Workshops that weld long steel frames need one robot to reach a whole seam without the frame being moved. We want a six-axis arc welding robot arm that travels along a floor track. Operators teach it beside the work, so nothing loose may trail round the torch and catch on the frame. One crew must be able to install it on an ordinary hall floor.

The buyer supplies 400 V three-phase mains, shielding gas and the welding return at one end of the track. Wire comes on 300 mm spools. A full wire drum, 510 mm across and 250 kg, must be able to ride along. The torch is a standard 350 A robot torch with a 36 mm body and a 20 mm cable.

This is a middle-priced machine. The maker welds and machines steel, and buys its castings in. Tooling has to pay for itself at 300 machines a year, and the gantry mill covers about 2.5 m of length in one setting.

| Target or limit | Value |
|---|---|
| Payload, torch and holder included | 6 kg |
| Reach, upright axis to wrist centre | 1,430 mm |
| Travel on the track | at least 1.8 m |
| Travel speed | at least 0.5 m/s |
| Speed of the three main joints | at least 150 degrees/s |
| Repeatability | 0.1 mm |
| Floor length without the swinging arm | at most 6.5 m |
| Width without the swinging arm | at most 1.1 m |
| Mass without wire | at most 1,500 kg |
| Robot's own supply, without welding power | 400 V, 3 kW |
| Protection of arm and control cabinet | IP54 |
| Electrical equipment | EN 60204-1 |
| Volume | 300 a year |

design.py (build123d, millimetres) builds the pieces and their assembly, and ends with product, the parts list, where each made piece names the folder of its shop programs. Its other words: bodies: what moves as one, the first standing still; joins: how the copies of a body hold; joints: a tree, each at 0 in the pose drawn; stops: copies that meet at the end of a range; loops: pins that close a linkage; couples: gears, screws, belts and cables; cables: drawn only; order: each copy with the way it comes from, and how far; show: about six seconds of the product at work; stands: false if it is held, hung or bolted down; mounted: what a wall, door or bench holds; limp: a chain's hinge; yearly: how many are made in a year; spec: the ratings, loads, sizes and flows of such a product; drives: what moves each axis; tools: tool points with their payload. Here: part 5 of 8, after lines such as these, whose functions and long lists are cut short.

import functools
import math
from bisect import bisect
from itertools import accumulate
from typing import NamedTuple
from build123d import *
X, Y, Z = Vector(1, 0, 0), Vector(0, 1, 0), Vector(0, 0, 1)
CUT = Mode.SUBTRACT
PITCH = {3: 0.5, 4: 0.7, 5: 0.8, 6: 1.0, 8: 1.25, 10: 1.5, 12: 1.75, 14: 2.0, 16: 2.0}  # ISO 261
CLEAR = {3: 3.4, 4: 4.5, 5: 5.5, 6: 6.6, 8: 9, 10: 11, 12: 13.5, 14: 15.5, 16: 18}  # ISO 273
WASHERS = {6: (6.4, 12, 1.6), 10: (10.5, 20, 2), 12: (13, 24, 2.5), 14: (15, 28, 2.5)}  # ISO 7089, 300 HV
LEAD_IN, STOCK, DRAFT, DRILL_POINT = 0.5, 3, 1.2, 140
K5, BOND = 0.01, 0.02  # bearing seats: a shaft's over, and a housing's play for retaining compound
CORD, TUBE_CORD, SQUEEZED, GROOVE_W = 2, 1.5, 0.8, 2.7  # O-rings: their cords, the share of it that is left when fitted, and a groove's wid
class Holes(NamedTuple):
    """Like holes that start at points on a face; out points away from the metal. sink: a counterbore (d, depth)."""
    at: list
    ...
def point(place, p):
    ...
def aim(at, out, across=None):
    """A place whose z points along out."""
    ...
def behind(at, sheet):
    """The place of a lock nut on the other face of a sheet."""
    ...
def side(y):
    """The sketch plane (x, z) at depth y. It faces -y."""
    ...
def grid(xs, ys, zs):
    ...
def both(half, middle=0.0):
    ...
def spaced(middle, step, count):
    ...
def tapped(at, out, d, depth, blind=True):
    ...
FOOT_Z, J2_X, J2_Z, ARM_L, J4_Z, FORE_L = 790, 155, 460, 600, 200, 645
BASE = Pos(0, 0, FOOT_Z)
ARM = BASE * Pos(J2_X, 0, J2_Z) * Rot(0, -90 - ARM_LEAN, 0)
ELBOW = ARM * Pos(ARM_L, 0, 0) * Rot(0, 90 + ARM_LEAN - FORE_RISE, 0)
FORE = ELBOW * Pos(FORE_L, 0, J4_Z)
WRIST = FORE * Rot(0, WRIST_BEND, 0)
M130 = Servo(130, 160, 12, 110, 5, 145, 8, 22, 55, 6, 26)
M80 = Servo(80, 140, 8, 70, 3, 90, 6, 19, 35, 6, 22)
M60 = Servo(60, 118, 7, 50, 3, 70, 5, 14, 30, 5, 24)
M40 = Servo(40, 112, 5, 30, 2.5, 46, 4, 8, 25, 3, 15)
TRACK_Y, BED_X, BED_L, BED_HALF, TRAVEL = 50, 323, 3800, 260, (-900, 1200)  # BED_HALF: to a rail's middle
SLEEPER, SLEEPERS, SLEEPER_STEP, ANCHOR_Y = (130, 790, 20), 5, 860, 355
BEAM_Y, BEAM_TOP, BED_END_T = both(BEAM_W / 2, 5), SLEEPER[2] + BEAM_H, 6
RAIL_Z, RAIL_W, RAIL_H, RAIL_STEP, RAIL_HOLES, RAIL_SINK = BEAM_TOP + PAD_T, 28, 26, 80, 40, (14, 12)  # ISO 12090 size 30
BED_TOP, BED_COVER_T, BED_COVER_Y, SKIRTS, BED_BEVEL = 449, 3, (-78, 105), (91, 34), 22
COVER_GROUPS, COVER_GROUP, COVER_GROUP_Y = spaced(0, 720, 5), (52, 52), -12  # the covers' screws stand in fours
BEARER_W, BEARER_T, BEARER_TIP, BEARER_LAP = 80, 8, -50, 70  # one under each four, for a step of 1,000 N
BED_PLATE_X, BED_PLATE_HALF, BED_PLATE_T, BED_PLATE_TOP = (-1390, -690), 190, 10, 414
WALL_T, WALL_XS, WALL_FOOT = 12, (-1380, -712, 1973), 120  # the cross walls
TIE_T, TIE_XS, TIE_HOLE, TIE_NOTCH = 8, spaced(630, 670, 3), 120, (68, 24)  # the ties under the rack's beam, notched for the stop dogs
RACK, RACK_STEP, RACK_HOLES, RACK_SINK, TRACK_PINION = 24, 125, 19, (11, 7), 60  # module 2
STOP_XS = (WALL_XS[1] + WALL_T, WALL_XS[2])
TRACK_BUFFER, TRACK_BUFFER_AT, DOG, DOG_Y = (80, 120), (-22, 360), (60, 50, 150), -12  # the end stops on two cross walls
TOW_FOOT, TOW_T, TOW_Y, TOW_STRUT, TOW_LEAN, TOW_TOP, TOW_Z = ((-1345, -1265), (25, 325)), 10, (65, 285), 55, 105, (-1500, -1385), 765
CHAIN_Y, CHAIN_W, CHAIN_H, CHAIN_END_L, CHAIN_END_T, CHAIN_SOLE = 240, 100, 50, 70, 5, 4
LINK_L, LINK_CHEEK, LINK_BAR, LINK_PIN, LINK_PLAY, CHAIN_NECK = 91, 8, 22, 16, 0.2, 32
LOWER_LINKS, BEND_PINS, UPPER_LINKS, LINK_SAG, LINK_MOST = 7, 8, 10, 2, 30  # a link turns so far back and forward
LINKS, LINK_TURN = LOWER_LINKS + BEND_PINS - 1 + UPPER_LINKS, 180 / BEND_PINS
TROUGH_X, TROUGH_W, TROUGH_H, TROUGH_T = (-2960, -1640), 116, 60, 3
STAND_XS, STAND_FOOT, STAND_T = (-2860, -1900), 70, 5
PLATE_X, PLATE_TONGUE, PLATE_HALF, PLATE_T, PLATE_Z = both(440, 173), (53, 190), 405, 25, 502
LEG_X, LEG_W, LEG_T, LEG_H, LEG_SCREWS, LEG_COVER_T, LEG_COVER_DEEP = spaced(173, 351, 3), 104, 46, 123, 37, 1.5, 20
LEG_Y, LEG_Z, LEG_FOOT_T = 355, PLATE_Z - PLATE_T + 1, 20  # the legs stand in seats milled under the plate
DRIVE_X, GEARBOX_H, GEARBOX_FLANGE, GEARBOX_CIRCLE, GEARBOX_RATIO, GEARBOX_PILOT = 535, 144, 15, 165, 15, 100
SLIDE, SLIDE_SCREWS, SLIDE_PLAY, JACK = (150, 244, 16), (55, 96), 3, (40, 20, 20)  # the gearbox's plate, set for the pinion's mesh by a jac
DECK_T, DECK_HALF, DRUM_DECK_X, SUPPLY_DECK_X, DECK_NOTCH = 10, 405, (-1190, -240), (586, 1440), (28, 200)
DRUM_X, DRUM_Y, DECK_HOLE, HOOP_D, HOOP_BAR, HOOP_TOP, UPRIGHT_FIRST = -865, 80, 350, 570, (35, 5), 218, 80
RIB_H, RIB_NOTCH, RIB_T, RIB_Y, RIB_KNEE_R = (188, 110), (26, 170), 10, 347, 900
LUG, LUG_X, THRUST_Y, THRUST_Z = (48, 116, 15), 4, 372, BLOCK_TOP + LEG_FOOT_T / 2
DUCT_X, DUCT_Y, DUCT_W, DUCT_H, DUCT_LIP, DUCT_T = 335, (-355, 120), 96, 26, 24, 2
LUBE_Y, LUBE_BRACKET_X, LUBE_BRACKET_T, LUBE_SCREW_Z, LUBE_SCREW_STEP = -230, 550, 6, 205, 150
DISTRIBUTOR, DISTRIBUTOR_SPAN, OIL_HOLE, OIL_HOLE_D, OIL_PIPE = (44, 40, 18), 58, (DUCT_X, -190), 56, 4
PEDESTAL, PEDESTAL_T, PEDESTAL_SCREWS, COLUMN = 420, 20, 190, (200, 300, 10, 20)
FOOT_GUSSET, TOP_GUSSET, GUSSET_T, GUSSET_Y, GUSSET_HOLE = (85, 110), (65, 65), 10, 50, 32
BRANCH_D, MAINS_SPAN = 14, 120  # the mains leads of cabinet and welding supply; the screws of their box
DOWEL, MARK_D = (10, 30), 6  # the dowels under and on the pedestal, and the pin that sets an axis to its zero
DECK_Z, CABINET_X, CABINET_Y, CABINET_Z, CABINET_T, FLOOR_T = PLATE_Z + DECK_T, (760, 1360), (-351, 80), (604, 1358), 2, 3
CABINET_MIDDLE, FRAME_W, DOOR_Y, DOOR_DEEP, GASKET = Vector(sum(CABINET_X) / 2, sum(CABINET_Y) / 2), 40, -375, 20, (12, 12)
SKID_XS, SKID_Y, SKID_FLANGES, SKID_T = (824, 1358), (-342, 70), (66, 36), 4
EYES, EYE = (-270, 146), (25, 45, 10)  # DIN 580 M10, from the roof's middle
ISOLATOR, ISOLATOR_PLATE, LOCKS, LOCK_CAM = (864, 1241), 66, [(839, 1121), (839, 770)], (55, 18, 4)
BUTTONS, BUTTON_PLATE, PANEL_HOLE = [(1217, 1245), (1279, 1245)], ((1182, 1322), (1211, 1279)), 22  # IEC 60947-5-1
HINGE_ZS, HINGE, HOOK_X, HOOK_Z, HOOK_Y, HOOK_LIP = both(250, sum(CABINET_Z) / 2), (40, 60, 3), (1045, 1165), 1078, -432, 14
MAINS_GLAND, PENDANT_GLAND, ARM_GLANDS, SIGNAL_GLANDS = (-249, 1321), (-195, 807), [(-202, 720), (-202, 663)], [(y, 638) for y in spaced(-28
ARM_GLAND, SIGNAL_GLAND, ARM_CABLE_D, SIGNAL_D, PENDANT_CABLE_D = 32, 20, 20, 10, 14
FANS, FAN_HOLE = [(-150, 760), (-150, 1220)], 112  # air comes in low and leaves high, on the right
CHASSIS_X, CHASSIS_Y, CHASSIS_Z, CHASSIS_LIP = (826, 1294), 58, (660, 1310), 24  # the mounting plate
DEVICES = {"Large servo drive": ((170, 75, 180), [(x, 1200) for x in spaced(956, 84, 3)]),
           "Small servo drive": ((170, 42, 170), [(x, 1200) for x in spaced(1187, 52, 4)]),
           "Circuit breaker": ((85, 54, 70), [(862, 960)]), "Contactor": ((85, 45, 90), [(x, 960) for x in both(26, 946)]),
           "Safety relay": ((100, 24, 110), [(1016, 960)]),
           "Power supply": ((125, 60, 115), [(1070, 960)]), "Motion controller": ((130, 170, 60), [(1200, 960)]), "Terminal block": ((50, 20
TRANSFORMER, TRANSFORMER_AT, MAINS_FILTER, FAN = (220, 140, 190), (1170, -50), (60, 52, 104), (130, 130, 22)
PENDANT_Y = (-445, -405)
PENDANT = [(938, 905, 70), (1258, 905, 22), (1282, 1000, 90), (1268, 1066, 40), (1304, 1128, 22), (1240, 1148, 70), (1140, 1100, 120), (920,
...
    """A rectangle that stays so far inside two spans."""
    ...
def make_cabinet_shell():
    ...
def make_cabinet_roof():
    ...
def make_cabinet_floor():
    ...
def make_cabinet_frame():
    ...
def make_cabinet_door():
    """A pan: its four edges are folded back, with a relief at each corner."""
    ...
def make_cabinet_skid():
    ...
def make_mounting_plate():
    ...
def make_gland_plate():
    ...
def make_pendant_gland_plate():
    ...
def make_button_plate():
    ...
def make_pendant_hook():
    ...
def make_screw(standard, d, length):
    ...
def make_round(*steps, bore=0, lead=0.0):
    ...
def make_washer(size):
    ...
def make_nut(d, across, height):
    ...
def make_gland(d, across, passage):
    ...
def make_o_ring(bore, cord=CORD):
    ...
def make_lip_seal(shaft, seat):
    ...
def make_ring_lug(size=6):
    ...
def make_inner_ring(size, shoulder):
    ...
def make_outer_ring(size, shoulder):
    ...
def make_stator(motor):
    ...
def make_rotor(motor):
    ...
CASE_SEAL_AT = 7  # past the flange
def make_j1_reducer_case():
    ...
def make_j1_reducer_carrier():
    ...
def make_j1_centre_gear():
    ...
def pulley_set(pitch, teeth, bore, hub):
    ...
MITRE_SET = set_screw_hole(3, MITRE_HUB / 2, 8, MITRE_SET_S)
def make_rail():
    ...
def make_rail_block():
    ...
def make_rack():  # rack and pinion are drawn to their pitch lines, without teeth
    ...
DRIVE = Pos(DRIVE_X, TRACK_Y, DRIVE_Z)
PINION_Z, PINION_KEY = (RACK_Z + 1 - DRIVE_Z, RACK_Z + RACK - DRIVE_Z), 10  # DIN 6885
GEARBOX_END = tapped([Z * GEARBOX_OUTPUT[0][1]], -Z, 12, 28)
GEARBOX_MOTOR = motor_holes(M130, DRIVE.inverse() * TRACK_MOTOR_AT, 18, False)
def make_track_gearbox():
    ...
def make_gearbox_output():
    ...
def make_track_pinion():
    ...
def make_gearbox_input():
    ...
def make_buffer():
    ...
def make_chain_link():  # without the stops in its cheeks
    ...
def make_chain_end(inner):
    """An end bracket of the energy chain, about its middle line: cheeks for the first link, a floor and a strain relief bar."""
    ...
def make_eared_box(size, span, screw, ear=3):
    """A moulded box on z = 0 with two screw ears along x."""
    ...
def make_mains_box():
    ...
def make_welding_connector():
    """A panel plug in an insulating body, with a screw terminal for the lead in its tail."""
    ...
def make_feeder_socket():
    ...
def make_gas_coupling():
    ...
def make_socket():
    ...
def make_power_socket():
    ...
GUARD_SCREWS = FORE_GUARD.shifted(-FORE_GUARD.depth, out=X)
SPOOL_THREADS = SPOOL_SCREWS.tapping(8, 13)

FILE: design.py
SPOOL_AT = aim((SPOOL[0], TUB_HALF + SPOOL_PLATE_T, SPOOL[1]), Y)
SPOOL_OUTLET = aim(point(SPOOL_AT, Z * (20 + SPOOL_W / 2)) + radial(OUTLET_ANGLES[0]) * SPOOL_D / 2, radial(OUTLET_ANGLES[1]))


def make_spool_spindle():
    with BuildPart() as spindle:
        Turned((150, 0, 20), (51, 20, SPOOL_W + 20), (30, SPOOL_W + 20, SPOOL_W + 26), (70, SPOOL_W + 26, SPOOL_W + 44), at=SPOOL_AT, lead=1)  # for EN ISO 544 S300 spools
        drill(SPOOL_THREADS)
    return spindle.part


def make_spool_cover():
    with BuildPart() as cover:
        Turned((SPOOL_D, 20, SPOOL_W + 26), at=SPOOL_AT)
        fillet(cover.edges().filter_by(GeomType.CIRCLE), 12)
        Turned((LINER_D + 10, -20, OUTLET_L), at=SPOOL_OUTLET)  # the socket that grips the liner
        Turned((LINER_D, -20, OUTLET_L), at=SPOOL_OUTLET, mode=CUT)
        Turned((SPOOL_D - 12, 23, SPOOL_W + 20), at=SPOOL_AT, mode=CUT)
        Turned((51, 19, 24), (30, 24, SPOOL_W + 26), at=SPOOL_AT, mode=CUT)
    return cover.part


TANK_X, TANK_Y, TANK_Z = (404, 536), both(70, LUBE_Y), (PLATE_Z + 16, PLATE_Z + 172)


def make_oil_tank():
    with BuildPart() as tank:
        Block(TANK_X, TANK_Y, TANK_Z, 12)
        Block((TANK_X[0] + 3, TANK_X[1] - 3), (TANK_Y[0] + 3, TANK_Y[1] - 3), (TANK_Z[0] + 3, TANK_Z[1]), 9, mode=CUT)
    return tank.part


def make_lubricator():
    lid = TANK_Z[1] + 12
    with BuildPart() as pump:
        Block((TANK_X[0] - 4, TANK_X[0] + 104), (LUBE_Y - 22, TANK_Y[1] - 4), (lid, lid + 140), 10)
        chamfer(pump.faces().sort_by(Axis.Z)[-1].edges(), 8)
        with BuildPart(mode=CUT):  # the seam of its cover, and the niche of the cover's screw
            Block(TANK_X, TANK_Y, both(0.5, lid + 124))
            Block(both(40, TANK_X[0] + 50), both(42, LUBE_Y + 22), both(0.5, lid + 124), mode=CUT)
            Block((TANK_X[0] - 6, TANK_X[0]), TANK_Y, both(0.5, lid + 124))
            Block(both(5, TANK_X[0] + 66), both(9, LUBE_Y - 22), (lid + 128, lid + 141))
        Turned((7, lid + 128, lid + 131), at=Pos(TANK_X[0] + 66, LUBE_Y - 17.5), lead=1)
        Block((TANK_X[0] - 8, LUBE_BRACKET_X - 4), (TANK_Y[0] - 4, TANK_Y[1] + 4), (TANK_Z[1], lid), 10)
        Block((LUBE_BRACKET_X - 6, LUBE_BRACKET_X), both(LUBE_SCREW_STEP / 2 + 12, LUBE_Y), (TANK_Z[1], lid + 40))
        for p in grid((TANK_X[0] + 2, TANK_X[1] - 2), (TANK_Y[0] + 5, TANK_Y[1] - 1), [lid]):  # the screws of its tank
            Turned((8, 0, 3), at=Pos(p), lead=1)
        Turned((40, TANK_Z[0] + 20, TANK_Z[1]), at=Pos(TANK_X[0] + 50, LUBE_Y + 20))  # pump
        Turned((13, lid, lid + 18), at=Pos(TANK_X[1] - 22, TANK_Y[0] + 14))  # outlet
        Turned((34, 0, 18), at=aim((TANK_X[0] + 104, LUBE_Y - 22 + 20, lid + 42), X), lead=1)  # gauge
        drill(LUBE_SCREWS.clearance(6))
    return pump.part


def make_filler_cap():
    with BuildPart() as cap:
        with Locations((TANK_X[0] + 34, TANK_Y[0] + 23, TANK_Z[1] + 12)):
            Turned((44, 0, 5), (36, 5, 20), lead=2)
            with PolarLocations(18, 16):
                Block(both(1.5), both(1), (5, 17))
    return cap.part


NECK_END = Pos(NECK_S, 0, -NECK_R) * Rot(0, NECK_BEND, 0) * Pos(NECK_STRAIGHT, 0, NECK_R) * ALONG_X


TORCH_NUT_S, TORCH_PIN_L = (ADAPTER_END + 4, 182), 30
TORCH_PIN_S = (TORCH_NUT_S[1] - TORCH_PIN_L, TORCH_NUT_S[1])  # the nut draws the cable's pin against the torch body


def make_torch_body():
    with BuildPart() as torch:
        Turned((TORCH_D, TORCH_NUT_S[1], 278), at=ALONG_X)
        drill(TORCH_KEY._replace(out=-Z, d=TORCH_KEY.d + 0.02, depth=TORCH_KEY_L - TORCH_KEY.depth + 1))
    return torch.part


def make_torch_neck():
    with BuildPart() as neck:
        Turned((32, 355, 363), (26, 363, 368), (29, 368, 382), (20, 382, NECK_S), at=ALONG_X, lead=1)
        revolve(Plane.YZ.offset(NECK_S) * Face(Wire.make_circle(10)), Axis((NECK_S, 0, -NECK_R), Y), NECK_BEND)
        Turned((20, -NECK_STRAIGHT, 0), at=NECK_END)
    return neck.part


def make_collision_sensor():
    with BuildPart() as sensor:
        with BuildSketch(Plane.XY.offset(284)):
            RegularPolygon(27, 10)
        extrude(amount=32)
        Turned((46, 278, 325), lead=1)
        Turned((10, 260, 300), at=Pos(0, 31), lead=1)  # plug of the sensor's lead
        Block(both(4), (20, 30), (288, 300))
    return sensor.part


LOCK_DEEP, BARREL_L = CABINET_Y[0] - DOOR_Y, 16
LOCK_THREAD, FILTER_THREADS = tapped([-Z * LOCK_DEEP], -Z, 6, 10), WALL_FILTER.tapping(4, 8)


def make_tube_grommet():
    with BuildPart() as plug:
        Turned((TUBE_BORE + 0.6, TUBE_TOP - TUBE_PLUG_L, TUBE_TOP), lead=LEAD_IN)
        drill(*(Holes([Vector(*at, TUBE_TOP)], Z, d, TUBE_PLUG_L) for d, at in TUBE_LEADS.values()))
    return plug.part


def make_door_gasket():
    with BuildPart() as gasket:
        with BuildSketch(side(CABINET_Y[0] - CABINET_T)):
            add(within((CABINET_X, CABINET_Z), GASKET[0], 2 * GASKET[1]))
            add(within((CABINET_X, CABINET_Z), sum(GASKET), GASKET[1]), mode=CUT)
        extrude(amount=LOCK_DEEP - 2 * CABINET_T)
    return gasket.part


def make_door_hinge():  # shut, as one piece
    with BuildPart() as leaves:
        Block(both(HINGE[0] / 2), both(HINGE[1] / 2), (0, HINGE[2]), 4)
        Turned((10, *both(HINGE[1] / 2)), at=Pos(0, 0, 6) * ALONG_Y, lead=1)
        drill(Holes(grid(both(WALL_HINGES.at[0].Y - CABINET_Y[0]), both(HINGE_ZS[0] - WALL_HINGES.at[0].Z), HINGE[2:]), Z, CLEAR[4], HINGE[2]))
    return leaves.part


def make_door_lock():
    with BuildPart() as lock:
        Turned((14, -LOCK_DEEP, -BARREL_L), (PANEL_HOLE, -BARREL_L, 0))
        add(boss(Z * 6, Z, 30, 6, 30))
        Turned((18, -4, 6), mode=CUT)
        with BuildSketch(Plane.XY.offset(-4)):
            RegularPolygon(5.5, 3, rotation=90)
        extrude(amount=8)
        drill(LOCK_THREAD)
    return lock.part


def make_lock_cam():
    with BuildPart() as cam:
        Block((-LOCK_CAM[0], LOCK_CAM[1] / 2), both(LOCK_CAM[1] / 2), (-LOCK_DEEP - LOCK_CAM[2], -LOCK_DEEP), 5)
        drill(LOCK_THREAD.clearance(LOCK_CAM[2]))
    return cam.part


def make_isolator_plate():
    with BuildPart() as plate:
        Block(both(ISOLATOR_PLATE / 2), both(ISOLATOR_PLATE / 2), (0, 6), 3)
        Turned((PANEL_HOLE, -BARREL_L, 0))
    return plate.part


def make_isolator_handle():
    with BuildPart() as handle:
        add(boss(Z * 20, Z, 46, 14, 14))
        extrude(Pos(0, 0, 16) * teardrop((-16, 0), 9, (34, 0), 6), 20)
        fillet(handle.faces().sort_by(Axis.Z)[-1].edges(), 3)
    return handle.part


def make_switch_block(size):
    """The contacts behind the door, which are screwed onto their operator's barrel."""
    with BuildPart() as block:
        Block(both(size[0] / 2), both(size[1] / 2), (0, size[2]), 3)
        Turned((PANEL_HOLE, 0, BARREL_L), mode=CUT)
    return block.part


def make_mushroom(d, height, barrel=0):
    with BuildPart() as button:
        Turned((0.7 * d, 0, height - 14), (d, height - 14, height))
        fillet(button.faces().sort_by(Axis.Z)[-1].edges(), 5)
        if barrel:
            Turned((PANEL_HOLE, -barrel, 0))
    return button.part


def make_eye_bolt(shank=17):
    (inside, outside, d), collar = EYE, 6
    with BuildPart() as bolt:
        add(boss(Z * collar, Z, inside - 4, collar, 20))
        with Locations((0, 0, outside / 2 + 1)):
            Torus((inside + outside) / 4, (outside - inside) / 4, rotation=(90, 0, 0))
        if shank:
            Turned((d, -shank, 0))
    return bolt.part


def make_mains_filter():
    middle = sum(WALL_FILTER.at, Vector()) / 4 + X * CABINET_T
    with BuildPart() as case:
        Block((middle.X, middle.X + MAINS_FILTER[0]), both(MAINS_FILTER[1] / 2, middle.Y), both(MAINS_FILTER[2] / 2, middle.Z))
        drill(FILTER_THREADS)
    return case.part


def make_air_filter():
    """A louvred housing over an opening of the wall; its mat is left out"""
    with BuildPart() as housing:
        add(make_eared_box(FAN, FAN[0] + 16, 4))
        Block(both(FAN_HOLE / 2), both(FAN_HOLE / 2), (0, FAN[2] - 3), 3, mode=CUT)
        for y in spaced(0, 11, 10):
            Block(both(FAN_HOLE / 2 - 4), both(3, y), (0, FAN[2]), mode=CUT)
    return housing.part


def make_fan():  # its blades are left out
    with BuildPart() as fan:
        Turned((FAN_HOLE - 2, -24, FAN[2] - 3), bore=FAN_HOLE - 8)
        Turned((44, -24, 6))
        Block(both(FAN_HOLE / 2 - 3), both(4), (-24, -20))
    return fan.part


def make_teach_pendant():
    front, back = PENDANT_Y
    with BuildPart() as case:
        extrude(side(back) * outline(PENDANT), back - front - 2)
        fillet(case.faces().sort_by(Axis.Y)[0].edges() + case.faces().sort_by(Axis.Y)[-1].edges(), 11)
        extrude(side(front + 14) * outline(PENDANT_FACE), 14)
        extrude(side(front + 3) * within(PENDANT_SCREEN, 0, 2), 3, mode=CUT)
        add(make_pendant_keypad(), mode=CUT)
        for z in GRIP_GROOVES:
            Block((PENDANT[-1][0], PENDANT_FACE[0][0] - 4), (front, front + 4), both(2, z), mode=CUT)
        add(boss((PENDANT_TAIL[0], sum(PENDANT_Y) / 2, PENDANT[0][1] - PENDANT_TAIL[1]), -Z, PENDANT_CABLE_D + 2, PENDANT_TAIL[1] + 8, 4))
        slot = (HOOK_X[0] - 1, HOOK_X[1] + 1)  # the pocket that it hangs by
        Block(slot, (HOOK_Y - CABINET_T, back), (HOOK_Z - HOOK_LIP - 6, HOOK_Z), mode=CUT)
        Block(slot, (HOOK_Y - CABINET_T, HOOK_Y + 2 * CABINET_T), (HOOK_Z, HOOK_Z + HOOK_LIP), mode=CUT)
    return case.part


def make_pendant_screen():
    return flat(side(PENDANT_Y[0] + 3) * within(PENDANT_SCREEN, 0, 2), 1.5)


def make_pendant_keypad():
    """The keys, on the mat that joins them under the pendant's face."""
    with BuildPart() as keypad:
        extrude(side(PENDANT_Y[0] + 6) * grown(outline(PENDANT_FACE), -3), 1)
        with BuildSketch(side(PENDANT_Y[0] + 5)):
            for size, places in PENDANT_KEYS:
                with Locations(places):
                    RectangleRounded(*size, 2)
        extrude(amount=6.5)
    return keypad.part


def make_pendant_lock():
    with BuildPart() as lock:
        Turned((20, 0, 8), lead=1)
        Block(both(9), both(1), (8, 30))
    return lock.part


def welder_port(name):
    end, y, z, _ = WELDER_PORTS[name]
    return aim((WELDER_X[end], y, z), X * (2 * end - 1))


def make_welding_supply():
    middle, (low, high) = sum(WELDER_Y) / 2, WELDER_Z
    with BuildPart() as case:
        Block(WELDER_X, WELDER_Y, WELDER_Z, 16)
        extrude(Pos(0, 0, low + WELDER_WALL) * within((WELDER_X, WELDER_Y), WELDER_WALL, 16 - WELDER_WALL), high - low, mode=CUT)
        for z in spaced(800, 16, 12):  # the air's way from back to front
            Block((WELDER_X[0], WELDER_X[1]), both(100, middle), both(3, z), mode=CUT)
        Block(both(190, sum(WELDER_X) / 2), both(70, middle), (low, low + 180))  # inverter, transformer and choke as one block
        for y in (DECK_WELDER.at[0].Y, DECK_WELDER.at[1].Y):
            Block((WELDER_X[0] + 20, WELDER_X[1] - 20), both(12, y), (DECK_Z, low))
            Block((DECK_WELDER.at[0].X - 12, DECK_WELDER.at[-1].X + 12), both(12, y), (DECK_Z, DECK_Z + SKID_T), 4)
        for name, (*_, d) in WELDER_PORTS.items():
            Turned((d + 8, 0, 8), (d, 8, WELDER_PLUG), at=welder_port(name), lead=1)
        Block((WELDER_X[0] - 14, WELDER_X[0]), both(36, middle - 70), (high - 100, high - 20), 3)  # the breaker's hood
        Block((WELDER_X[1], WELDER_X[1] + 4), both(115, middle), (high - 140, high - 20))  # panel and knobs
        for y in both(60, middle):
            Turned((32, 0, 20), at=aim((WELDER_X[1], y, high - 100), X), lead=2)
        drill(DECK_WELDER.clearance(SKID_T))
    return case.part


def make_welding_supply_cap():
    (over, height), top = WELDER_CAP, WELDER_Z[1]
    with BuildPart() as cap:
        Block((WELDER_X[0] - over, WELDER_X[1] + over), WELDER_Y, (top, top + height), 16)
        chamfer(cap.faces().sort_by(Axis.Z)[-1].edges(), 14)
        extrude(Pos(0, 0, top) * within((WELDER_X, WELDER_Y), 14, 4), height - 3, mode=CUT)
    return cap.part


def make_power_plug():
    with BuildPart() as hood:
        Block(both(POWER_HOLE[0] / 2 + 3), both(POWER_HOLE[1] / 2 + 2), (28, PLUG_L - 18), 4)
        Turned((ARM_GLAND, PLUG_L - 18, PLUG_L), lead=2)
    return hood.part


# ---- Where the pieces lie

WORLD = Location()
PITCH_3M, PITCH_5M = 3, 5
BOX_FACE = BOX_Y + BOX_PLATE_T
J1_PINION_AT = BASE * Pos(0, J1_MOTOR.Y, J1_GEAR_Z) * Rot(0, 0, 180)
J4_PULLEYS = [ELBOW * aim((J4_SHAFT_END + 8, y, J4_Z), X, across) for y, across in ((0, Y), (J4_MOTOR.Y, Z))]
WRIST_MOTORS = [FORE * J5_MOTOR_AT, FORE * J6_MOTOR_AT]
WRIST_BELTS = [FORE * aim((0, s * PULLEY_Y, 0), Y * s, Vector(x, 0, WRIST_MOTOR_Z)) for s, x in ((-1, J5_MOTOR_X), (1, J6_MOTOR_X))]
ON_J6, ON_J5 = WRIST * ALONG_X, WRIST * ALONG_Y
ON_PINION = WRIST * Pos(0, J6_SHAFT_Y) * ALONG_X
ON_INPUT, J6_WHEEL_AT = ON_J5 * Rot(0, 0, 180 / MITRE_TEETH), ON_J6 * Rot(0, 0, 180 / J6_TEETH[0])
MITRES = [ON_PINION, ON_INPUT * Pos(0, 0, J6_SHAFT_Y)]
WRIST_PULLEYS = [at for motor, driven in zip(WRIST_MOTORS, (FORE * aim((0, 0, 0), -Y, -X), ON_INPUT))
                 for at in (motor * Pos(0, 0, PULLEY_Y - CHEEK_FLOOR), driven * Pos(0, 0, PULLEY_Y))]
LARGE_MOTORS = [TRACK_MOTOR_AT, BASE * J1_MOTOR_AT, BASE * J2_MOTOR_AT]
BUFFERS = [(frame, seat) for frame, seats in ((BASE, TURRET_BUFFERS), (ELBOW, ELBOW_BUFFERS)) for seat in seats]
SLEEPERS_AT = [Pos(x, TRACK_Y) for x in spaced(BED_X, SLEEPER_STEP, SLEEPERS)]
BED_ENDS = [Pos(BED_X, TRACK_Y) * Rot(0, 0, turn) * Pos(-BED_L / 2 - BED_END_T) for turn in (0, 180)]
TRACK_BUFFERS = [aim((x, TRACK_Y + TRACK_BUFFER_AT[0], TRACK_BUFFER_AT[1]), out) for x, out in zip(STOP_XS, (X, -X))]
DOGS = [Pos(x + s * (TRACK_BUFFER[1] + DOG[0] / 2) - end, TRACK_Y + DOG_Y, PLATE_Z - PLATE_T) for x, s, end in zip(STOP_XS, (1, -1), TRAVEL)]
EARTH_AT = BASE * aim(BASE_EARTH.at[0], Y, -X)
BONDS = [*(aim(holes.at[0], Z, toward) for holes, toward in ((SUPPLY_EARTH, -X), (PLATE_EARTH, -X), (DRUM_EARTH, X))),
         *(BED_ENDS[0] * aim(p, -X, Z) for p in END_EARTH.at), aim(TROUGH_EARTH.at[0], Y)]
DECK_CORNERS = [(s, t, Pos(end + s * 2, TRACK_Y, PLATE_Z)) for s, end in zip((-1, 1), PLATE_X) for t in (-1, 1)]
RIBS = [at * Pos(0, t * RIB_Y) * Rot(0, 0, 90 - 90 * s) for s, t, at in DECK_CORNERS]
LUGS = [at * Pos(s * (LUG_X + LUG[2] / 2), t * THRUST_Y) * Rot(0, 0, 90 - 90 * t) for s, t, at in DECK_CORNERS]
THRUST_L = 90
THRUST = [Holes([Vector(x + s * LEG_W / 2, TRACK_Y + t * THRUST_Y, THRUST_Z) for t in (-1, 1)], X * s, 16, 0) for s, x in ((-1, LEG_X[0]), (1, LEG_X[-1]))]
THRUST_NUTS = [(at * Pos(0, 0, THRUST_Z - PLATE_Z), Holes([Vector(s * (LUG_X + LUG[2]), t * THRUST_Y)], X * s, 16, 0)) for s, t, at in DECK_CORNERS]
DRUM = Pos(DRUM_X, DRUM_Y, PLATE_Z + DECK_T)
GUSSETS = [Rot(0, 0, turn) * Pos(COLUMN[0] / 2, y) for turn in (0, 180) for y in both(GUSSET_Y)]
ON_WELDING, ON_FEEDER, ON_GAS = ((BASE * aim((x, BOX_FACE, z), Y), BOX_PLATE_T) for x, z in (WELDING_INLET, FEEDER_INLET, GAS_INLET))
LARGE_GLANDS = [(BASE * aim((CONDUIT_GLAND[0], -TUB_HALF - COVER_T, CONDUIT_GLAND[1]), -Y), COVER_T), (ELBOW * aim((ELBOW_BACK - COVER_T, *REAR_WELDING), -X), COVER_T)]
SMALL_GLANDS = [(ELBOW * aim((ELBOW_BACK - COVER_T, y, z), -X), COVER_T) for y, z in REAR_GLANDS]
GROMMETS = [ELBOW * aim((ELBOW_BACK - COVER_T, y, J4_Z), X) for y in (0, J4_MOTOR.Y)]
PLUGS_IN_CARRIERS = [point(at.inverse(), p) for at, p in zip(CARRIERS_AT, ARM_GREASE.at)]
INLET = (BASE * aim((GREASE_INLET[0], -TUB_HALF - COVER_T, GREASE_INLET[1]), -Y), COVER_T)
BOARD_AT = BASE * aim((BOARD_X, BOX_FACE - STANDOFF_H, BOARD_Z), -Y)
SPLITTER, SPLITTER_AT = (44, 48, 66), sum(TURRET_SPLITTER.at, Vector()) / 2
JUNCTION, JUNCTION_AT = (80, 60, 50), sum(PLATE_JUNCTION.at, Vector()) / 2
OIL_AT = sum(PLATE_OIL.at, Vector()) / 2
MAINS_BOX, MAINS_AT = (140, 100, 80), sum(PLATE_MAINS.at, Vector()) / 2
HOLDER_PINS = [WRIST * aim(p + Z * ADAPTER_DOWELS.depth, -Z) for p in ADAPTER_DOWELS.at]
ON_POWER, ON_SIGNAL = (BASE * aim((x, BOX_FACE, z), Y) for x, z in (POWER, PLUG))
DEVICES_AT = {name: [aim((x, CHASSIS_Y, z), -Y, Z) for x, z in places] for name, (_, places) in DEVICES.items()}
CABINET_GLANDS = [(on_wall(MAINS_GLAND), CABINET_T), (on_wall(PENDANT_GLAND, CABINET_T), 2 * CABINET_T)]
ARM_GLANDS_AT, SIGNAL_GLANDS_AT = ([on_wall(at, CABINET_T) for at in places] for places in (ARM_GLANDS, SIGNAL_GLANDS))
LOCKS_AT, FANS_AT = [on_door(at) for at in LOCKS], [aim((CABINET_X[1], *at), X) for at in FANS]
ISOLATOR_BLOCK, CONTACT_BLOCK, COLLAR_T, PENDANT_PROUD = (50, 60, 60), (30, 40, 48), 1.5, DOOR_Y - PENDANT_Y[0] - 2
CABINET_BONDS = [aim(holes.at[0], holes.out, -X) for holes in CABINET_EARTH]
EYE_NUTS = [behind(Pos(p), FLOOR_T) for p in ROOF_EYES.at]
GLAND_NUTS = {"Cabinet gland nut": [behind(*gland) for gland in CABINET_GLANDS], "Arm cable gland nut": [behind(at, CABINET_T) for at in ARM_GLANDS_AT],
              "Signal gland nut": [behind(at, CABINET_T) for at in SIGNAL_GLANDS_AT]}


def link_angle(k, rolled=0):
    """The angle of link k to the one before it, once so many links have left the trough."""
    return LINK_TURN * (0 < k + rolled - LOWER_LINKS <= BEND_PINS)


LINKS_AT = list(accumulate(range(2, LINKS + 1), lambda at, k: at * Pos(LINK_L) * Rot(0, link_angle(k), 0), initial=CHAIN_MOUTHS[1] * Pos(-CHAIN_NECK) * Rot(0, 180, 0)))
LINK_BODIES = [f"chain link {k + 1}" for k in range(LINKS)]


def under_spigot(motor):
    return Pos(0, 0, motor.spigot + SQUEEZED * CORD / 2)


def screws(body, standard, length, grip, *patterns):
    """Screws for patterns of (frame, holes), whose heads bear grip above the holes' face."""
    d = patterns[0][1].d
    size = d if d in PITCH and (patterns[0][1].tap or not patterns[0][1].depth) else next(k for k, v in CLEAR.items() if v == d)
    return body, standard, size, length, [frame * aim(p + holes.out * grip, holes.out) for frame, holes in patterns for p in holes.at]


def set_screws(body, length, pattern, flat=0.0):
    """A set screw whose tip bears on the shaft, or on a flat of that depth."""
    return screws(body, "ISO4026", length, length - pattern[1].depth - flat, pattern)


CAP, BUTTON, SET = "ISO4762", "ISO7380", "ISO4026"  # cap screws from M5 up are of class 12.9; those that open into a grease room are set with sealant
SCREWS = {
    "Levelling screw": screws("bed", CAP, 40, 40 - SLEEPER[2], *((at, SLEEPER_JACKS) for at in SLEEPERS_AT)),
    "Trough screw": screws("bed", BUTTON, 12, CHAIN_END_T + CHAIN_SOLE, (WORLD, TROUGH_CHAIN)),
    "Rail screw": screws("bed", CAP, 25, RAIL_H - RAIL_SINK[1], *((beam, BEAM_RAIL) for beam in BEAMS)),

    "Rack screw": screws("bed", CAP, 25, RACK - RACK_SINK[1], (WORLD, BEAM_RACK)),
    "Bed cover screw": screws("bed", BUTTON, 12, BED_COVER_T, *((beam, BEAM_COVER) for beam in BEAMS)),
    "Bearer screw": screws("bed", CAP, 16, BEARER_T, *((beam, BEAM_BEARERS) for beam in BEAMS)),
    "Bed plate screw": screws("bed", CAP, 20, BED_PLATE_T, (Pos(0, TRACK_Y), BED_PLATE_SCREWS)),
    "Bed earth screw": screws("bed", CAP, 12, 1.7, (BED_ENDS[0], END_EARTH), (WORLD, TROUGH_EARTH)),
    "Deck earth screw": screws("carriage", CAP, 10, 1.7, *((WORLD, holes) for holes in (SUPPLY_EARTH, PLATE_EARTH, DRUM_EARTH))),
    "Deck spare screw": screws("carriage", CAP, 20, 0, (WORLD, DECK_SPARE)),
    "Block screw": screws("carriage", CAP, 30, 0, *((leg, LEG_BLOCK) for leg in LEGS)),
    "Leg foot screw": screws("carriage", CAP, 40, LEG_FOOT_T, *((leg, LEG_UNDER) for leg in LEGS)),
    "Leg cover screw": screws("carriage", BUTTON, 10, LEG_COVER_T, *((leg, h) for leg in LEGS for h in LEG_SIDES)),
    "Leg screw": screws("carriage", CAP, 30, -PLATE_LEGS.sink[1], (WORLD, PLATE_LEGS)),
    "Gearbox screw": screws("carriage", CAP, 30, GEARBOX_FLANGE, (WORLD, SLIDE_GEARBOX)),
    "Gearbox plate screw": screws("carriage", CAP, 40, SLIDE[2] + WASHERS[12][2], (WORLD, PLATE_SLIDE)),
    "Jack screw": screws("carriage", CAP, 35, 35 - JACK[1] - 2 * SLIDE_PLAY, (WORLD, JACK_THREAD)),
    "Spare screw": screws("carriage", CAP, 12, 0, (WORLD, PLATE_SPARE)),
    "Tow screw": screws("carriage", CAP, 25, TOW_T + 1, (WORLD, TOW_SCREWS)),
    "Chain screw": screws("carriage", BUTTON, 16, CHAIN_END_T + CHAIN_SOLE, (WORLD, TOW_CHAIN)),
    "Track motor screw": screws("carriage", CAP, 25, M130.flange, (DRIVE, GEARBOX_MOTOR)),
    "Pinion screw with thread lock": screws("track pinion", CAP, 25, 3.5, (DRIVE, GEARBOX_END)),
    "Deck screw": screws("carriage", CAP, 30, DECK_T, *((WORLD, h) for h in PLATE_DECKS)),
    "Thrust screw": screws("carriage", CAP, THRUST_L, THRUST_L, *((WORLD, h) for h in THRUST)),
    "Pedestal screw": screws("carriage", CAP, 40, PEDESTAL_T, (WORLD, PLATE_PEDESTAL)),
    "Box screw": screws("carriage", CAP, 12, 3, (WORLD, PLATE_OIL), (WORLD, PLATE_JUNCTION), (WORLD, PLATE_MAINS)),
    "Duct screw": screws("carriage", BUTTON, 10, DUCT_T, (WORLD, PLATE_DUCT)),
    "Bracket screw": screws("carriage", CAP, 20, LUBE_BRACKET_T, (WORLD, PLATE_LUBE)),
    "Lubricator screw": screws("carriage", CAP, 12, 6, (WORLD, LUBE_SCREWS)),
    "Skid screw": screws("carriage", CAP, 16, SKID_T, (WORLD, DECK_SKIDS), (WORLD, DECK_WELDER)),
    "Cabinet screw": screws("carriage", CAP, 10, FLOOR_T, (WORLD, SKID_FLOOR)),
    "Transformer screw": screws("carriage", CAP, 10, 3, (WORLD, FLOOR_TRANSFORMER)),
    "Wall screw": screws("carriage", BUTTON, 8, CABINET_T, *((WORLD, h) for h in (*WALL_PLATES, FILTER_THREADS, CHASSIS_SCREWS))),
    "Device screw": screws("carriage", BUTTON, 8, 3, (WORLD, CHASSIS_DEVICES)),
    "Fan screw": screws("carriage", BUTTON, 8, 3, (WORLD, WALL_FANS)),
    "Door screw": screws("carriage", BUTTON, 8, CABINET_T, (WORLD, DOOR_PLATE), (WORLD, DOOR_HOOK)),
    "Hinge screw": screws("carriage", BUTTON, 8, HINGE[2], (WORLD, WALL_HINGES), (WORLD, DOOR_HINGES)),
    "Cam screw": screws("carriage", CAP, 12, LOCK_CAM[2], *((at, LOCK_THREAD) for at in LOCKS_AT)),
    "Cabinet earth screw": screws("carriage", BUTTON, 6, 1, *((WORLD, h) for h in CABINET_EARTH)),
    "Foot screw": screws("carriage", CAP, 40, BASE_FOOT.depth + 3, (BASE, PEDESTAL_TOP)),
    "J1 carrier screw": screws("carriage", CAP, 30, 0, (BASE, BASE_CARRIER)),
    "Connector plate screw": screws("carriage", CAP, 12, BOX_PLATE_T, (BASE, BASE_BOX)),
    "Earth screw": screws("carriage", CAP, 12, 1.7, (BASE, BASE_EARTH)),
    "Socket screw": screws("carriage", CAP, 8, 3, (BASE, BOX_PLUG)),
    "Power socket screw": screws("carriage", CAP, 10, 4, (BASE, BOX_POWER)),
    "Battery screw": screws("carriage", CAP, 6, 3, (BASE, BOX_BATTERY)),
    "Board screw": screws("carriage", CAP, 6, BOARD[2], (BASE, BOX_BOARD.shifted(-STANDOFF_H, out=-Y, d=3, tap=True))),
    "J1 wheel screw with thread lock": screws("J1 wheel", CAP, 25, 0, (BASE, J1_WHEEL_SCREWS)),
    "J1 pinion set screw with thread lock": set_screws("J1 rotor", 6, (J1_PINION_AT, J1_PINION_SET)),
    "J1 case screw": screws("turret", CAP, 40, J1_FLANGE_Z[1] - J1_FLANGE_Z[0], (BASE, TURRET_CASE)),
    "Cable tube screw": screws("turret", CAP, 12, TUBE_FLANGE_T, (BASE, TURRET_TUBE_SCREWS)),
    "J1 motor screw": screws("turret", CAP, 25, M130.flange, *((BASE, h) for h in TURRET_J1_SCREWS)),
    "J1 drain plug": screws("turret", CAP, 12, 0, (BASE, TURRET_GREASE_OUT)),
    "J2 case screw": screws("turret", CAP, 40, case_holes(J2_GEAR).depth, (BASE, TURRET_J2_CASE)),
    "J2 motor screw": screws("turret", CAP, 25, M130.flange, (BASE, TURRET_J2_SCREWS)),
    "J2 vent plug": screws("turret", SET, 8, -2, (BASE, TURRET_VENT[0])),
    "Splitter screw": screws("turret", CAP, 12, 3, (BASE, TURRET_SPLITTER)),
    "Side cover screw": screws("turret", BUTTON, 10, COVER_T, (BASE, TURRET_SIDE)),
    "Clip screw": screws("turret", BUTTON, 12, COVER_T + 1.4, (BASE, TURRET_CLIP)),
    "Top cover screw": screws("turret", BUTTON, 8, COVER_T, (BASE, TURRET_TOP)),
    "Spool bracket screw": screws("turret", CAP, 16, SPOOL_PLATE_T, (BASE, TURRET_SPOOL)),
    "Spindle screw": screws("turret", BUTTON, 16, 0, (BASE, SPOOL_SCREWS)),
    "J2 output screw": screws("lower arm", CAP, 70, WASHERS[14][2], (ARM, ARM_OUTPUTS[0])),
    "J3 output screw": screws("lower arm", CAP, 65, WASHERS[10][2], (ARM, ARM_OUTPUTS[1])),
    "Grease plug": screws("lower arm", CAP, 12, 0, (ARM, ARM_GREASE)),
    "Conduit clamp screw": screws("lower arm", CAP, 8, 1.5, (ARM, ARM_CONDUIT)),
    "Harness clamp screw": screws("lower arm", CAP, 10, 1.5, (ARM, ARM_HARNESS)),
    "J3 case screw": screws("elbow", CAP, 35, case_holes(J3_GEAR).depth, (ELBOW, ELBOW_J3_CASE)),
    "J3 motor screw": screws("elbow", CAP, 20, M80.flange, (ELBOW, ELBOW_J3_SCREWS)),
    "J3 vent plug": screws("elbow", SET, 8, -2, (ELBOW, ELBOW_VENT[0])),
    "J4 ring screw": screws("elbow", CAP, 20, 0, (ELBOW, ELBOW_J4_RING.shifted(-ELBOW_J4_RING.depth, out=-X))),
    "J4 motor screw": screws("elbow", CAP, 12, M60.flange, (ELBOW, J4_PLATE_MOTOR)),
    "J4 plate screw": screws("elbow", CAP, 16, J4_PLATE_T, (ELBOW, ELBOW_POSTS)),
    "Rear plate screw": screws("elbow", BUTTON, 10, COVER_T, (ELBOW, ELBOW_REAR)),
    "Elbow cover screw": screws("elbow", CAP, 16, ELBOW_COVER_FLOOR, (ELBOW, ELBOW_COVER_RIM_SCREWS), (ELBOW, ELBOW_COVER_NECK_SCREWS)),
    "Feeder bracket screw": screws("elbow", CAP, 16, BRACKET_T, (ELBOW, ELBOW_BRACKET)),
    "Feeder screw": screws("elbow", CAP, 16, WASHERS[6][2], (ELBOW, FEEDER_SCREWS)),
    "J4 pulley set screw with thread lock": set_screws("J4 generator", 6, (J4_PULLEYS[0], pulley_set(PITCH_5M, J4_TEETH[0], J4_SHAFT, 8))),
    "J4 motor set screw with thread lock": set_screws("J4 rotor", 6, (J4_PULLEYS[1], pulley_set(PITCH_5M, J4_TEETH[1], M60.shaft, 8))),
    "J4 output screw": screws("forearm", CAP, 40, J4_FLANGE_X[1] - J4_FLANGE_X[0], (FORE, FORE_J4)),
    "Guard screw": screws("forearm", CAP, 16, 2 * GUARD_FLANGE[2], (FORE, GUARD_SCREWS)),
    "Wrist motor screw": screws("forearm", CAP, 10, M40.flange, *((at, WRIST_PLATE_MOTOR) for at in WRIST_MOTORS)),
    "Wrist plate screw": screws("forearm", CAP, 12, WRIST_PLATE[2], *((FORE, h) for h in FORE_PLATES)),
    "J5 flange screw": screws("forearm", CAP, 16, CHEEK_OUT - CHEEK_FLOOR, (FORE, FORE_J5)),
    "Forearm cover screw": screws("forearm", CAP, 16, FORE_COVER_NOTCH[1], *((FORE, h) for h in FORE_COVERS)),
    "Lid screw": screws("forearm", BUTTON, 10, LID_T, (FORE, FORE_LID)),
    **{f"{name} set screw with thread lock": set_screws(name, 6, (at, pulley_set(PITCH_3M, WRIST_TEETH, M40.shaft, 0)), FLAT_DEEP * (name == "J6 input"))
       for name, at in zip(("J5 rotor", "J5 generator", "J6 rotor", "J6 input"), WRIST_PULLEYS)},
    "J5 output screw": screws("wrist", CAP, 12, 0, (WRIST, WRIST_J5.shifted(-WRIST_J5.depth, out=Y))),
    "Wrist grease plug": screws("wrist", SET, 6, -2, *((WRIST, port[0]) for port in WRIST_PORTS)),
    "Trunnion screw": screws("wrist", CAP, 20, -TRUNNION_SCREWS.sink[1], (ON_J5, TRUNNION_SCREWS)),
    "J6 flange screw": screws("wrist", CAP, 25, J6_FLANGE_S[1] - J6_FLANGE_S[0], (WRIST, WRIST_J6)),
    "Wrist cap screw": screws("wrist", BUTTON, 12, WRIST_CAP_T, (WRIST, WRIST_CAP)),
    "Pinion mitre set screw with thread lock": set_screws("J6 pinion", 4, (MITRES[0], MITRE_SET), FLAT_DEEP),
    "Input mitre set screw with thread lock": set_screws("J6 input", 4, (MITRES[1], MITRE_SET), FLAT_DEEP),
    "J6 wheel set screw with thread lock": set_screws("J6 generator", 5, (J6_WHEEL_AT, J6_WHEEL_SET)),
    "Tool flange screw": screws("flange", CAP, 16, -5, (ON_J6, TOOL_FLANGE_HOLES[0])),
    "Adapter screw": screws("flange", CAP, 16, -5, (ON_J6, ADAPTER_HOLES[0])),
    "Holder screw": screws("flange", CAP, 20, HOLDER_T, (WRIST, ADAPTER_HOLDER)),
    "Torch clamp screw": screws("flange", CAP, 30, -TORCH_CLAMP_SCREWS.sink[1], (WRIST, TORCH_CLAMP_SCREWS)),
}


def fitted(name):
    _, standard, size, length, places = SCREWS[name]
    return placed(make_screw(standard, size, length), places)


def placed(piece, places):
    return [at * piece for at in places]


def devices(name):
    size = DEVICES[name][0]
    return placed(make_eared_box(size, size[0] + 16, 4), DEVICES_AT[name])


def mouths(patterns):
    return [frame * aim(p, holes.out) for frame, holes in patterns for p in holes.at]


if __name__ == "__main__":
    assembly = Compound(children=[
        *placed(make_sleeper(), SLEEPERS_AT),  # Sleeper
        *placed(make_side_beam(), BEAMS),  # Side beam
        WORLD * make_rack_beam(),  # Rack beam-1
        *placed(make_rail_pad(), [beam * Pos(x) for beam in BEAMS for x in both(RAIL_PAD_STEP / 2)]),  # Rail pad
        WORLD * make_rack_pad(),  # Rack pad-1
        *placed(make_bed_end(), BED_ENDS),  # Bed end
        *placed(make_cross_wall(), [Pos(x, TRACK_Y) for x in WALL_XS]),  # Cross wall
        *placed(make_cross_tie(), [Pos(x, TRACK_Y) for x in TIE_XS]),  # Cross tie
        Pos(0, TRACK_Y) * make_bed_plate(),  # Bed plate-1
        *placed(make_bed_apron(), BEAMS),  # Bed apron
        *placed(make_cover_bearer(), [beam * Pos(x) for beam in BEAMS for x in COVER_GROUPS]),  # Cover bearer
        *placed(make_bed_cover(), BEAMS),  # Bed cover
        *placed(make_rail(), BEAMS),  # Rail
        WORLD * make_rack(),  # Rack-1
        *placed(make_round((END_BUFFER.d, -WALL_T, 0), (TRACK_BUFFER[0], 0, TRACK_BUFFER[1]), lead=1), TRACK_BUFFERS),  # Track buffer
        *placed(make_buffer(), mouths(BUFFERS)),  # Buffer
        WORLD * make_chain_trough(),  # Chain trough-1
        *placed(make_trough_stand(), [Pos(x) for x in STAND_XS]),  # Trough stand
        CHAIN_MOUTHS[0] * make_chain_end(False),  # Chain end-1
        CHAIN_MOUTHS[1] * make_chain_end(True),  # Fixed chain end-1
        *placed(make_chain_link(), LINKS_AT),  # Chain link
        *placed(make_rail_block(), LEGS),  # Rail block
        *placed(make_carriage_leg(), LEGS),  # Carriage leg
        *placed(make_leg_foot(), LEGS),  # Leg foot
        *placed(make_leg_cover(), LEGS),  # Leg cover
        WORLD * make_carriage_plate(),  # Carriage plate-1
        *placed(make_stop_dog(), DOGS),  # Stop dog
        WORLD * make_jack_block(),  # Jack block-1
        mouths([(WORLD, JACK_THREAD)])[0] * make_nut(8, 13, 4),  # Jack nut-1
        WORLD * make_gearbox_plate(),  # Gearbox plate-1
        *placed(make_washer(12), mouths([(WORLD, PLATE_SLIDE.shifted(SLIDE[2]))])),  # Gearbox plate washer
        DRIVE * make_track_gearbox(),  # Track gearbox-1
        DRIVE * make_gearbox_output(),  # Gearbox output-1
        DRIVE * Rot(0, 0, 135) * make_gearbox_input(),  # Gearbox input-1
        DRIVE * make_track_pinion(),  # Track pinion-1
        DRIVE * Pos(0, 0, PINION_Z[0] - 3) * make_round((37, 0, 3), bore=13),  # Pinion washer-1
        *placed(make_stator(M130), LARGE_MOTORS),  # Large motor
        *placed(make_rotor(M130), LARGE_MOTORS),  # Large rotor
        *placed(make_o_ring(M130.pilot - 2 * CORD), [at * under_spigot(M130) for at in LARGE_MOTORS[1:]]),  # Large motor seal

        WORLD * make_drum_deck(),  # Drum deck-1
        WORLD * make_supply_deck(),  # Supply deck-1
        *placed(make_drum_deck_rib(), RIBS[:2]),  # Drum deck rib
        *placed(make_deck_rib(), RIBS[2:]),  # Deck rib
        *placed(make_thrust_lug(), LUGS),  # Thrust lug
        *placed(make_nut(16, 24, 14.8), mouths(THRUST_NUTS)),  # Thrust nut
        WORLD * make_tow_foot(),  # Tow foot-1
        *placed(make_tow_strut(), [Pos(0, y) for y in TOW_Y]),  # Tow strut
        WORLD * make_tow_plate(),  # Tow plate-1
        *placed(make_round((20.5, 0, 1), bore=13), mouths([(WORLD, TOW_SCREWS.shifted(TOW_T))])),  # Tow lock washer
        Pos(MAINS_AT) * make_mains_box(),  # Mains box-1
        *placed(make_ring_lug(), BONDS),  # Bonding lug
        behind(BONDS[-1], TROUGH_T) * make_nut(6, 10, 5.2),  # Trough earth nut-1
        *placed(make_drum_hoop(), [DRUM * Pos(0, 0, z) for z in (0, HOOP_TOP - HOOP_BAR[0])]),  # Drum hoop
        *placed(make_drum_upright(), [DRUM * Rot(0, 0, UPRIGHT_FIRST + a) * Pos((HOOP_D - HOOP_BAR[1]) / 2, 0) for a in range(0, 360, 90)]),  # Drum upright
        WORLD * make_cable_duct(),  # Cable duct-1
        Pos(OIL_AT) * make_eared_box(DISTRIBUTOR, DISTRIBUTOR_SPAN, 5),  # Oil distributor-1
        Pos(JUNCTION_AT) * make_eared_box(JUNCTION, 104, 5),  # Junction box-1
        WORLD * make_lubricator_bracket(),  # Lubricator bracket-1
        WORLD * make_lubricator(),  # Lubricator-1
        WORLD * make_oil_tank(),  # Oil tank-1
        WORLD * make_filler_cap(),  # Filler cap-1
        *placed(make_cabinet_skid(), [Pos(x) for x in SKID_XS]),  # Cabinet skid
        WORLD * make_cabinet_shell(),  # Cabinet shell-1
        WORLD * make_cabinet_floor(),  # Cabinet floor-1
        WORLD * make_cabinet_roof(),  # Cabinet roof-1
        WORLD * make_cabinet_frame(),  # Cabinet frame-1
        WORLD * make_cabinet_door(),  # Cabinet door-1
        WORLD * make_door_gasket(),  # Door gasket-1
        *placed(make_door_hinge(), [aim((CABINET_X[1], CABINET_Y[0], z), X) for z in HINGE_ZS]),  # Door hinge
        *placed(make_door_lock(), LOCKS_AT),  # Door lock
        *placed(make_nut(PANEL_HOLE, 27, 5), [behind(at, CABINET_T) for at in LOCKS_AT]),  # Door lock nut
        *placed(make_lock_cam(), LOCKS_AT),  # Lock cam
        *placed(make_eye_bolt(), [aim(p, Z, Y) for p in ROOF_EYES.at]),  # Eye bolt
        *placed(make_nut(10, 16, 8.4), EYE_NUTS),  # Eye bolt nut
        on_door(ISOLATOR) * make_isolator_plate(),  # Isolator plate-1
        on_door(ISOLATOR) * make_isolator_handle(),  # Isolator handle-1
        behind(on_door(ISOLATOR), CABINET_T) * make_switch_block(ISOLATOR_BLOCK),  # Isolator-1
        WORLD * make_button_plate(),  # Button plate-1
        on_door(BUTTONS[0], CABINET_T) * make_round((PANEL_HOLE, -BARREL_L, 0), (32, 0, 10), (25, 10, 15), lead=1),  # Start button-1
        on_door(BUTTONS[1], CABINET_T) * make_round((64, 0, COLLAR_T), bore=PANEL_HOLE + 0.4),  # Stop collar-1
        on_door(BUTTONS[1], CABINET_T + COLLAR_T) * make_mushroom(42, 38, BARREL_L),  # Stop button-1
        *placed(make_switch_block(CONTACT_BLOCK), [behind(on_door(at), CABINET_T) for at in BUTTONS]),  # Contact block
        WORLD * make_gland_plate(),  # Gland plate-1
        WORLD * make_pendant_gland_plate(),  # Pendant gland plate-1
        *placed(make_gland(LOOM_GLAND, 30, BRANCH_D), [at for at, _ in CABINET_GLANDS]),  # Cabinet gland
        *placed(make_nut(LOOM_GLAND, 30, 5), GLAND_NUTS["Cabinet gland nut"]),  # Cabinet gland nut
        *placed(make_gland(ARM_GLAND, 42, ARM_CABLE_D), ARM_GLANDS_AT),  # Arm cable gland
        *placed(make_nut(ARM_GLAND, 38, 6), GLAND_NUTS["Arm cable gland nut"]),  # Arm cable gland nut
        *placed(make_gland(SIGNAL_GLAND, 26, SIGNAL_D), SIGNAL_GLANDS_AT),  # Signal gland
        *placed(make_nut(SIGNAL_GLAND, 24, 5), GLAND_NUTS["Signal gland nut"]),  # Signal gland nut
        WORLD * make_mounting_plate(),  # Mounting plate-1
        *devices("Large servo drive"),  # Large servo drive
        *devices("Small servo drive"),  # Small servo drive
        *devices("Circuit breaker"),  # Circuit breaker
        *devices("Contactor"),  # Contactor
        *devices("Safety relay"),  # Safety relay
        *devices("Power supply"),  # Power supply
        *devices("Motion controller"),  # Motion controller
        *devices("Terminal block"),  # Terminal block
        Pos(*TRANSFORMER_AT, SHELL_Z[0]) * make_eared_box(TRANSFORMER, TRANSFORMER[0] + 20, 6),  # Transformer-1
        WORLD * make_mains_filter(),  # Mains filter-1
        FANS_AT[0] * make_air_filter(),  # Air filter-1
        FANS_AT[1] * make_air_filter(),  # Air outlet-1
        FANS_AT[0] * make_fan(),  # Cabinet fan-1
        *placed(make_ring_lug(4), CABINET_BONDS),  # Cabinet earth lug
        WORLD * make_pendant_hook(),  # Pendant hook-1
        WORLD * make_teach_pendant(),  # Teach pendant-1
        WORLD * make_pendant_screen(),  # Pendant screen-1
        WORLD * make_pendant_keypad(),  # Pendant keypad-1
        on_door(PENDANT_STOP, PENDANT_PROUD) * make_round((38, 0, COLLAR_T)),  # Pendant stop collar-1
        on_door(PENDANT_STOP, PENDANT_PROUD + COLLAR_T) * make_mushroom(32, 24),  # Pendant stop button-1
        on_door(PENDANT_LOCK, PENDANT_PROUD) * make_pendant_lock(),  # Pendant key-1
        WORLD * make_welding_supply(),  # Welding supply-1
        WORLD * make_welding_supply_cap(),  # Welding supply cap-1
        Pos(*WELDER_EYE, WELDER_Z[1] + WELDER_CAP[1]) * make_eye_bolt(0),  # Welding supply eye-1
        WORLD * make_pedestal_foot(),  # Pedestal foot-1
        BASE * make_pedestal_column(),  # Pedestal column-1
        BASE * make_pedestal_top(),  # Pedestal top-1
        *placed(make_round((DOWEL[0], 0, DOWEL[1]), lead=1), mouths([(WORLD, PLATE_DOWELS.shifted(-DOWEL[1] / 2)), (BASE, PEDESTAL_DOWELS.shifted(-DOWEL[1] / 2))])),  # Dowel
        *placed(make_foot_gusset(), [BASE * Pos(0, 0, COLUMN_Z[0]) * at for at in GUSSETS]),  # Foot gusset
        *placed(make_top_gusset(), [BASE * Pos(0, 0, COLUMN_Z[1]) * at * Rot(180, 0, 0) for at in GUSSETS]),  # Top gusset
        BASE * make_base(),  # Base-1
        BASE * Pos(0, -J1_STOP_R) * make_stop_pin(),  # Stop pin-1
        BASE * Pos(0, -J1_STOP_R) * make_round((STOP_SLEEVE[0], *STOP_SLEEVE[2:]), bore=STOP_SLEEVE[1] + 2 * BOND),  # Stop sleeve-1
        *placed(make_round((30, 0, 3), bore=17), mouths([(BASE, BASE_FOOT)])),  # Foot washer
        BASE * make_connector_plate(),  # Connector plate-1
        EARTH_AT * make_ring_lug(),  # Earth lug-1
        *placed(make_round((11, 1, 1.7), bore=6.4), [EARTH_AT, *BONDS]),  # Earth lock washer
        ON_SIGNAL * make_socket(),  # Socket-1
        ON_SIGNAL * make_round((PLUG_HOLE, 24, 56), (ARM_GLAND, 56, PLUG_L), lead=1),  # Signal plug-1
        ON_POWER * make_power_socket(),  # Power socket-1
        ON_POWER * make_power_plug(),  # Power plug-1
        ON_WELDING[0] * make_round((32, 32, PLUG_L), lead=1),  # Welding plug-1
        ON_FEEDER[0] * make_round((24, 22, PLUG_L), lead=LEAD_IN),  # Feeder plug-1
        ON_WELDING[0] * make_welding_connector(),  # Welding connector-1
        behind(*ON_WELDING) * make_nut(WELDING_THREAD, 36, 6),  # Welding connector nut-1
        ON_FEEDER[0] * make_feeder_socket(),  # Feeder socket-1
        behind(*ON_FEEDER) * make_nut(FEEDER_THREAD, 24, 4),  # Feeder socket nut-1
        ON_GAS[0] * make_gas_coupling(),  # Gas coupling-1
        LARGE_GLANDS[0][0] * make_gland(LOOM_GLAND, 34, CONDUIT_D),  # Conduit gland-1
        LARGE_GLANDS[1][0] * make_gland(LOOM_GLAND, 30, WELDING_D),  # Welding gland-1
        *placed(make_nut(LOOM_GLAND, 30, 5), [behind(*gland) for gland in LARGE_GLANDS]),  # Conduit gland nut
        *placed(make_round((BOX_BOARD.d, 0, STANDOFF_H), bore=3), [BASE * aim(p, -Y) for p in BOX_BOARD.at]),  # Standoff
        BOARD_AT * make_battery_board(),  # Battery board-1
        BASE * aim((BOARD_X, BOX_FACE, BOARD_Z), Y) * make_eared_box((54, 36, 18), 64, 3),  # Encoder battery-1
        BASE * make_j1_reducer_carrier(),  # J1 reducer carrier-1
        BASE * make_j1_reducer_case(),  # J1 reducer case-1
        BASE * Pos(0, 0, J1_FLANGE_Z[1] + CASE_SEAL_AT) * make_o_ring(J1_SPIGOT - 2 * CORD),  # J1 case seal-1
        BASE * make_j1_centre_gear(),  # J1 centre gear-1
        BASE * make_j1_wheel(),  # J1 wheel-1
        BASE * Pos(0, 0, J1_SEAL_Z) * make_lip_seal(TUBE_D, J1_HUB),  # J1 lip seal-1
        BASE * Pos(0, 0, J1_CEILING) * make_inner_ring(J1_BEARING, 72),  # J1 bearing inner-1
        BASE * Pos(0, 0, J1_CEILING) * make_outer_ring(J1_BEARING, 72),  # J1 bearing outer-1
        J1_PINION_AT * make_j1_pinion(),  # J1 pinion-1
        BASE * make_turret(),  # Turret-1
        BASE * make_cable_tube(),  # Cable tube-1
        BASE * make_tube_grommet(),  # Tube grommet-1
        BASE * Pos(0, 0, CABLE_TUBE[1][1] - SQUEEZED * TUBE_CORD / 2) * make_o_ring(TUBE_D, TUBE_CORD),  # Cable tube seal-1
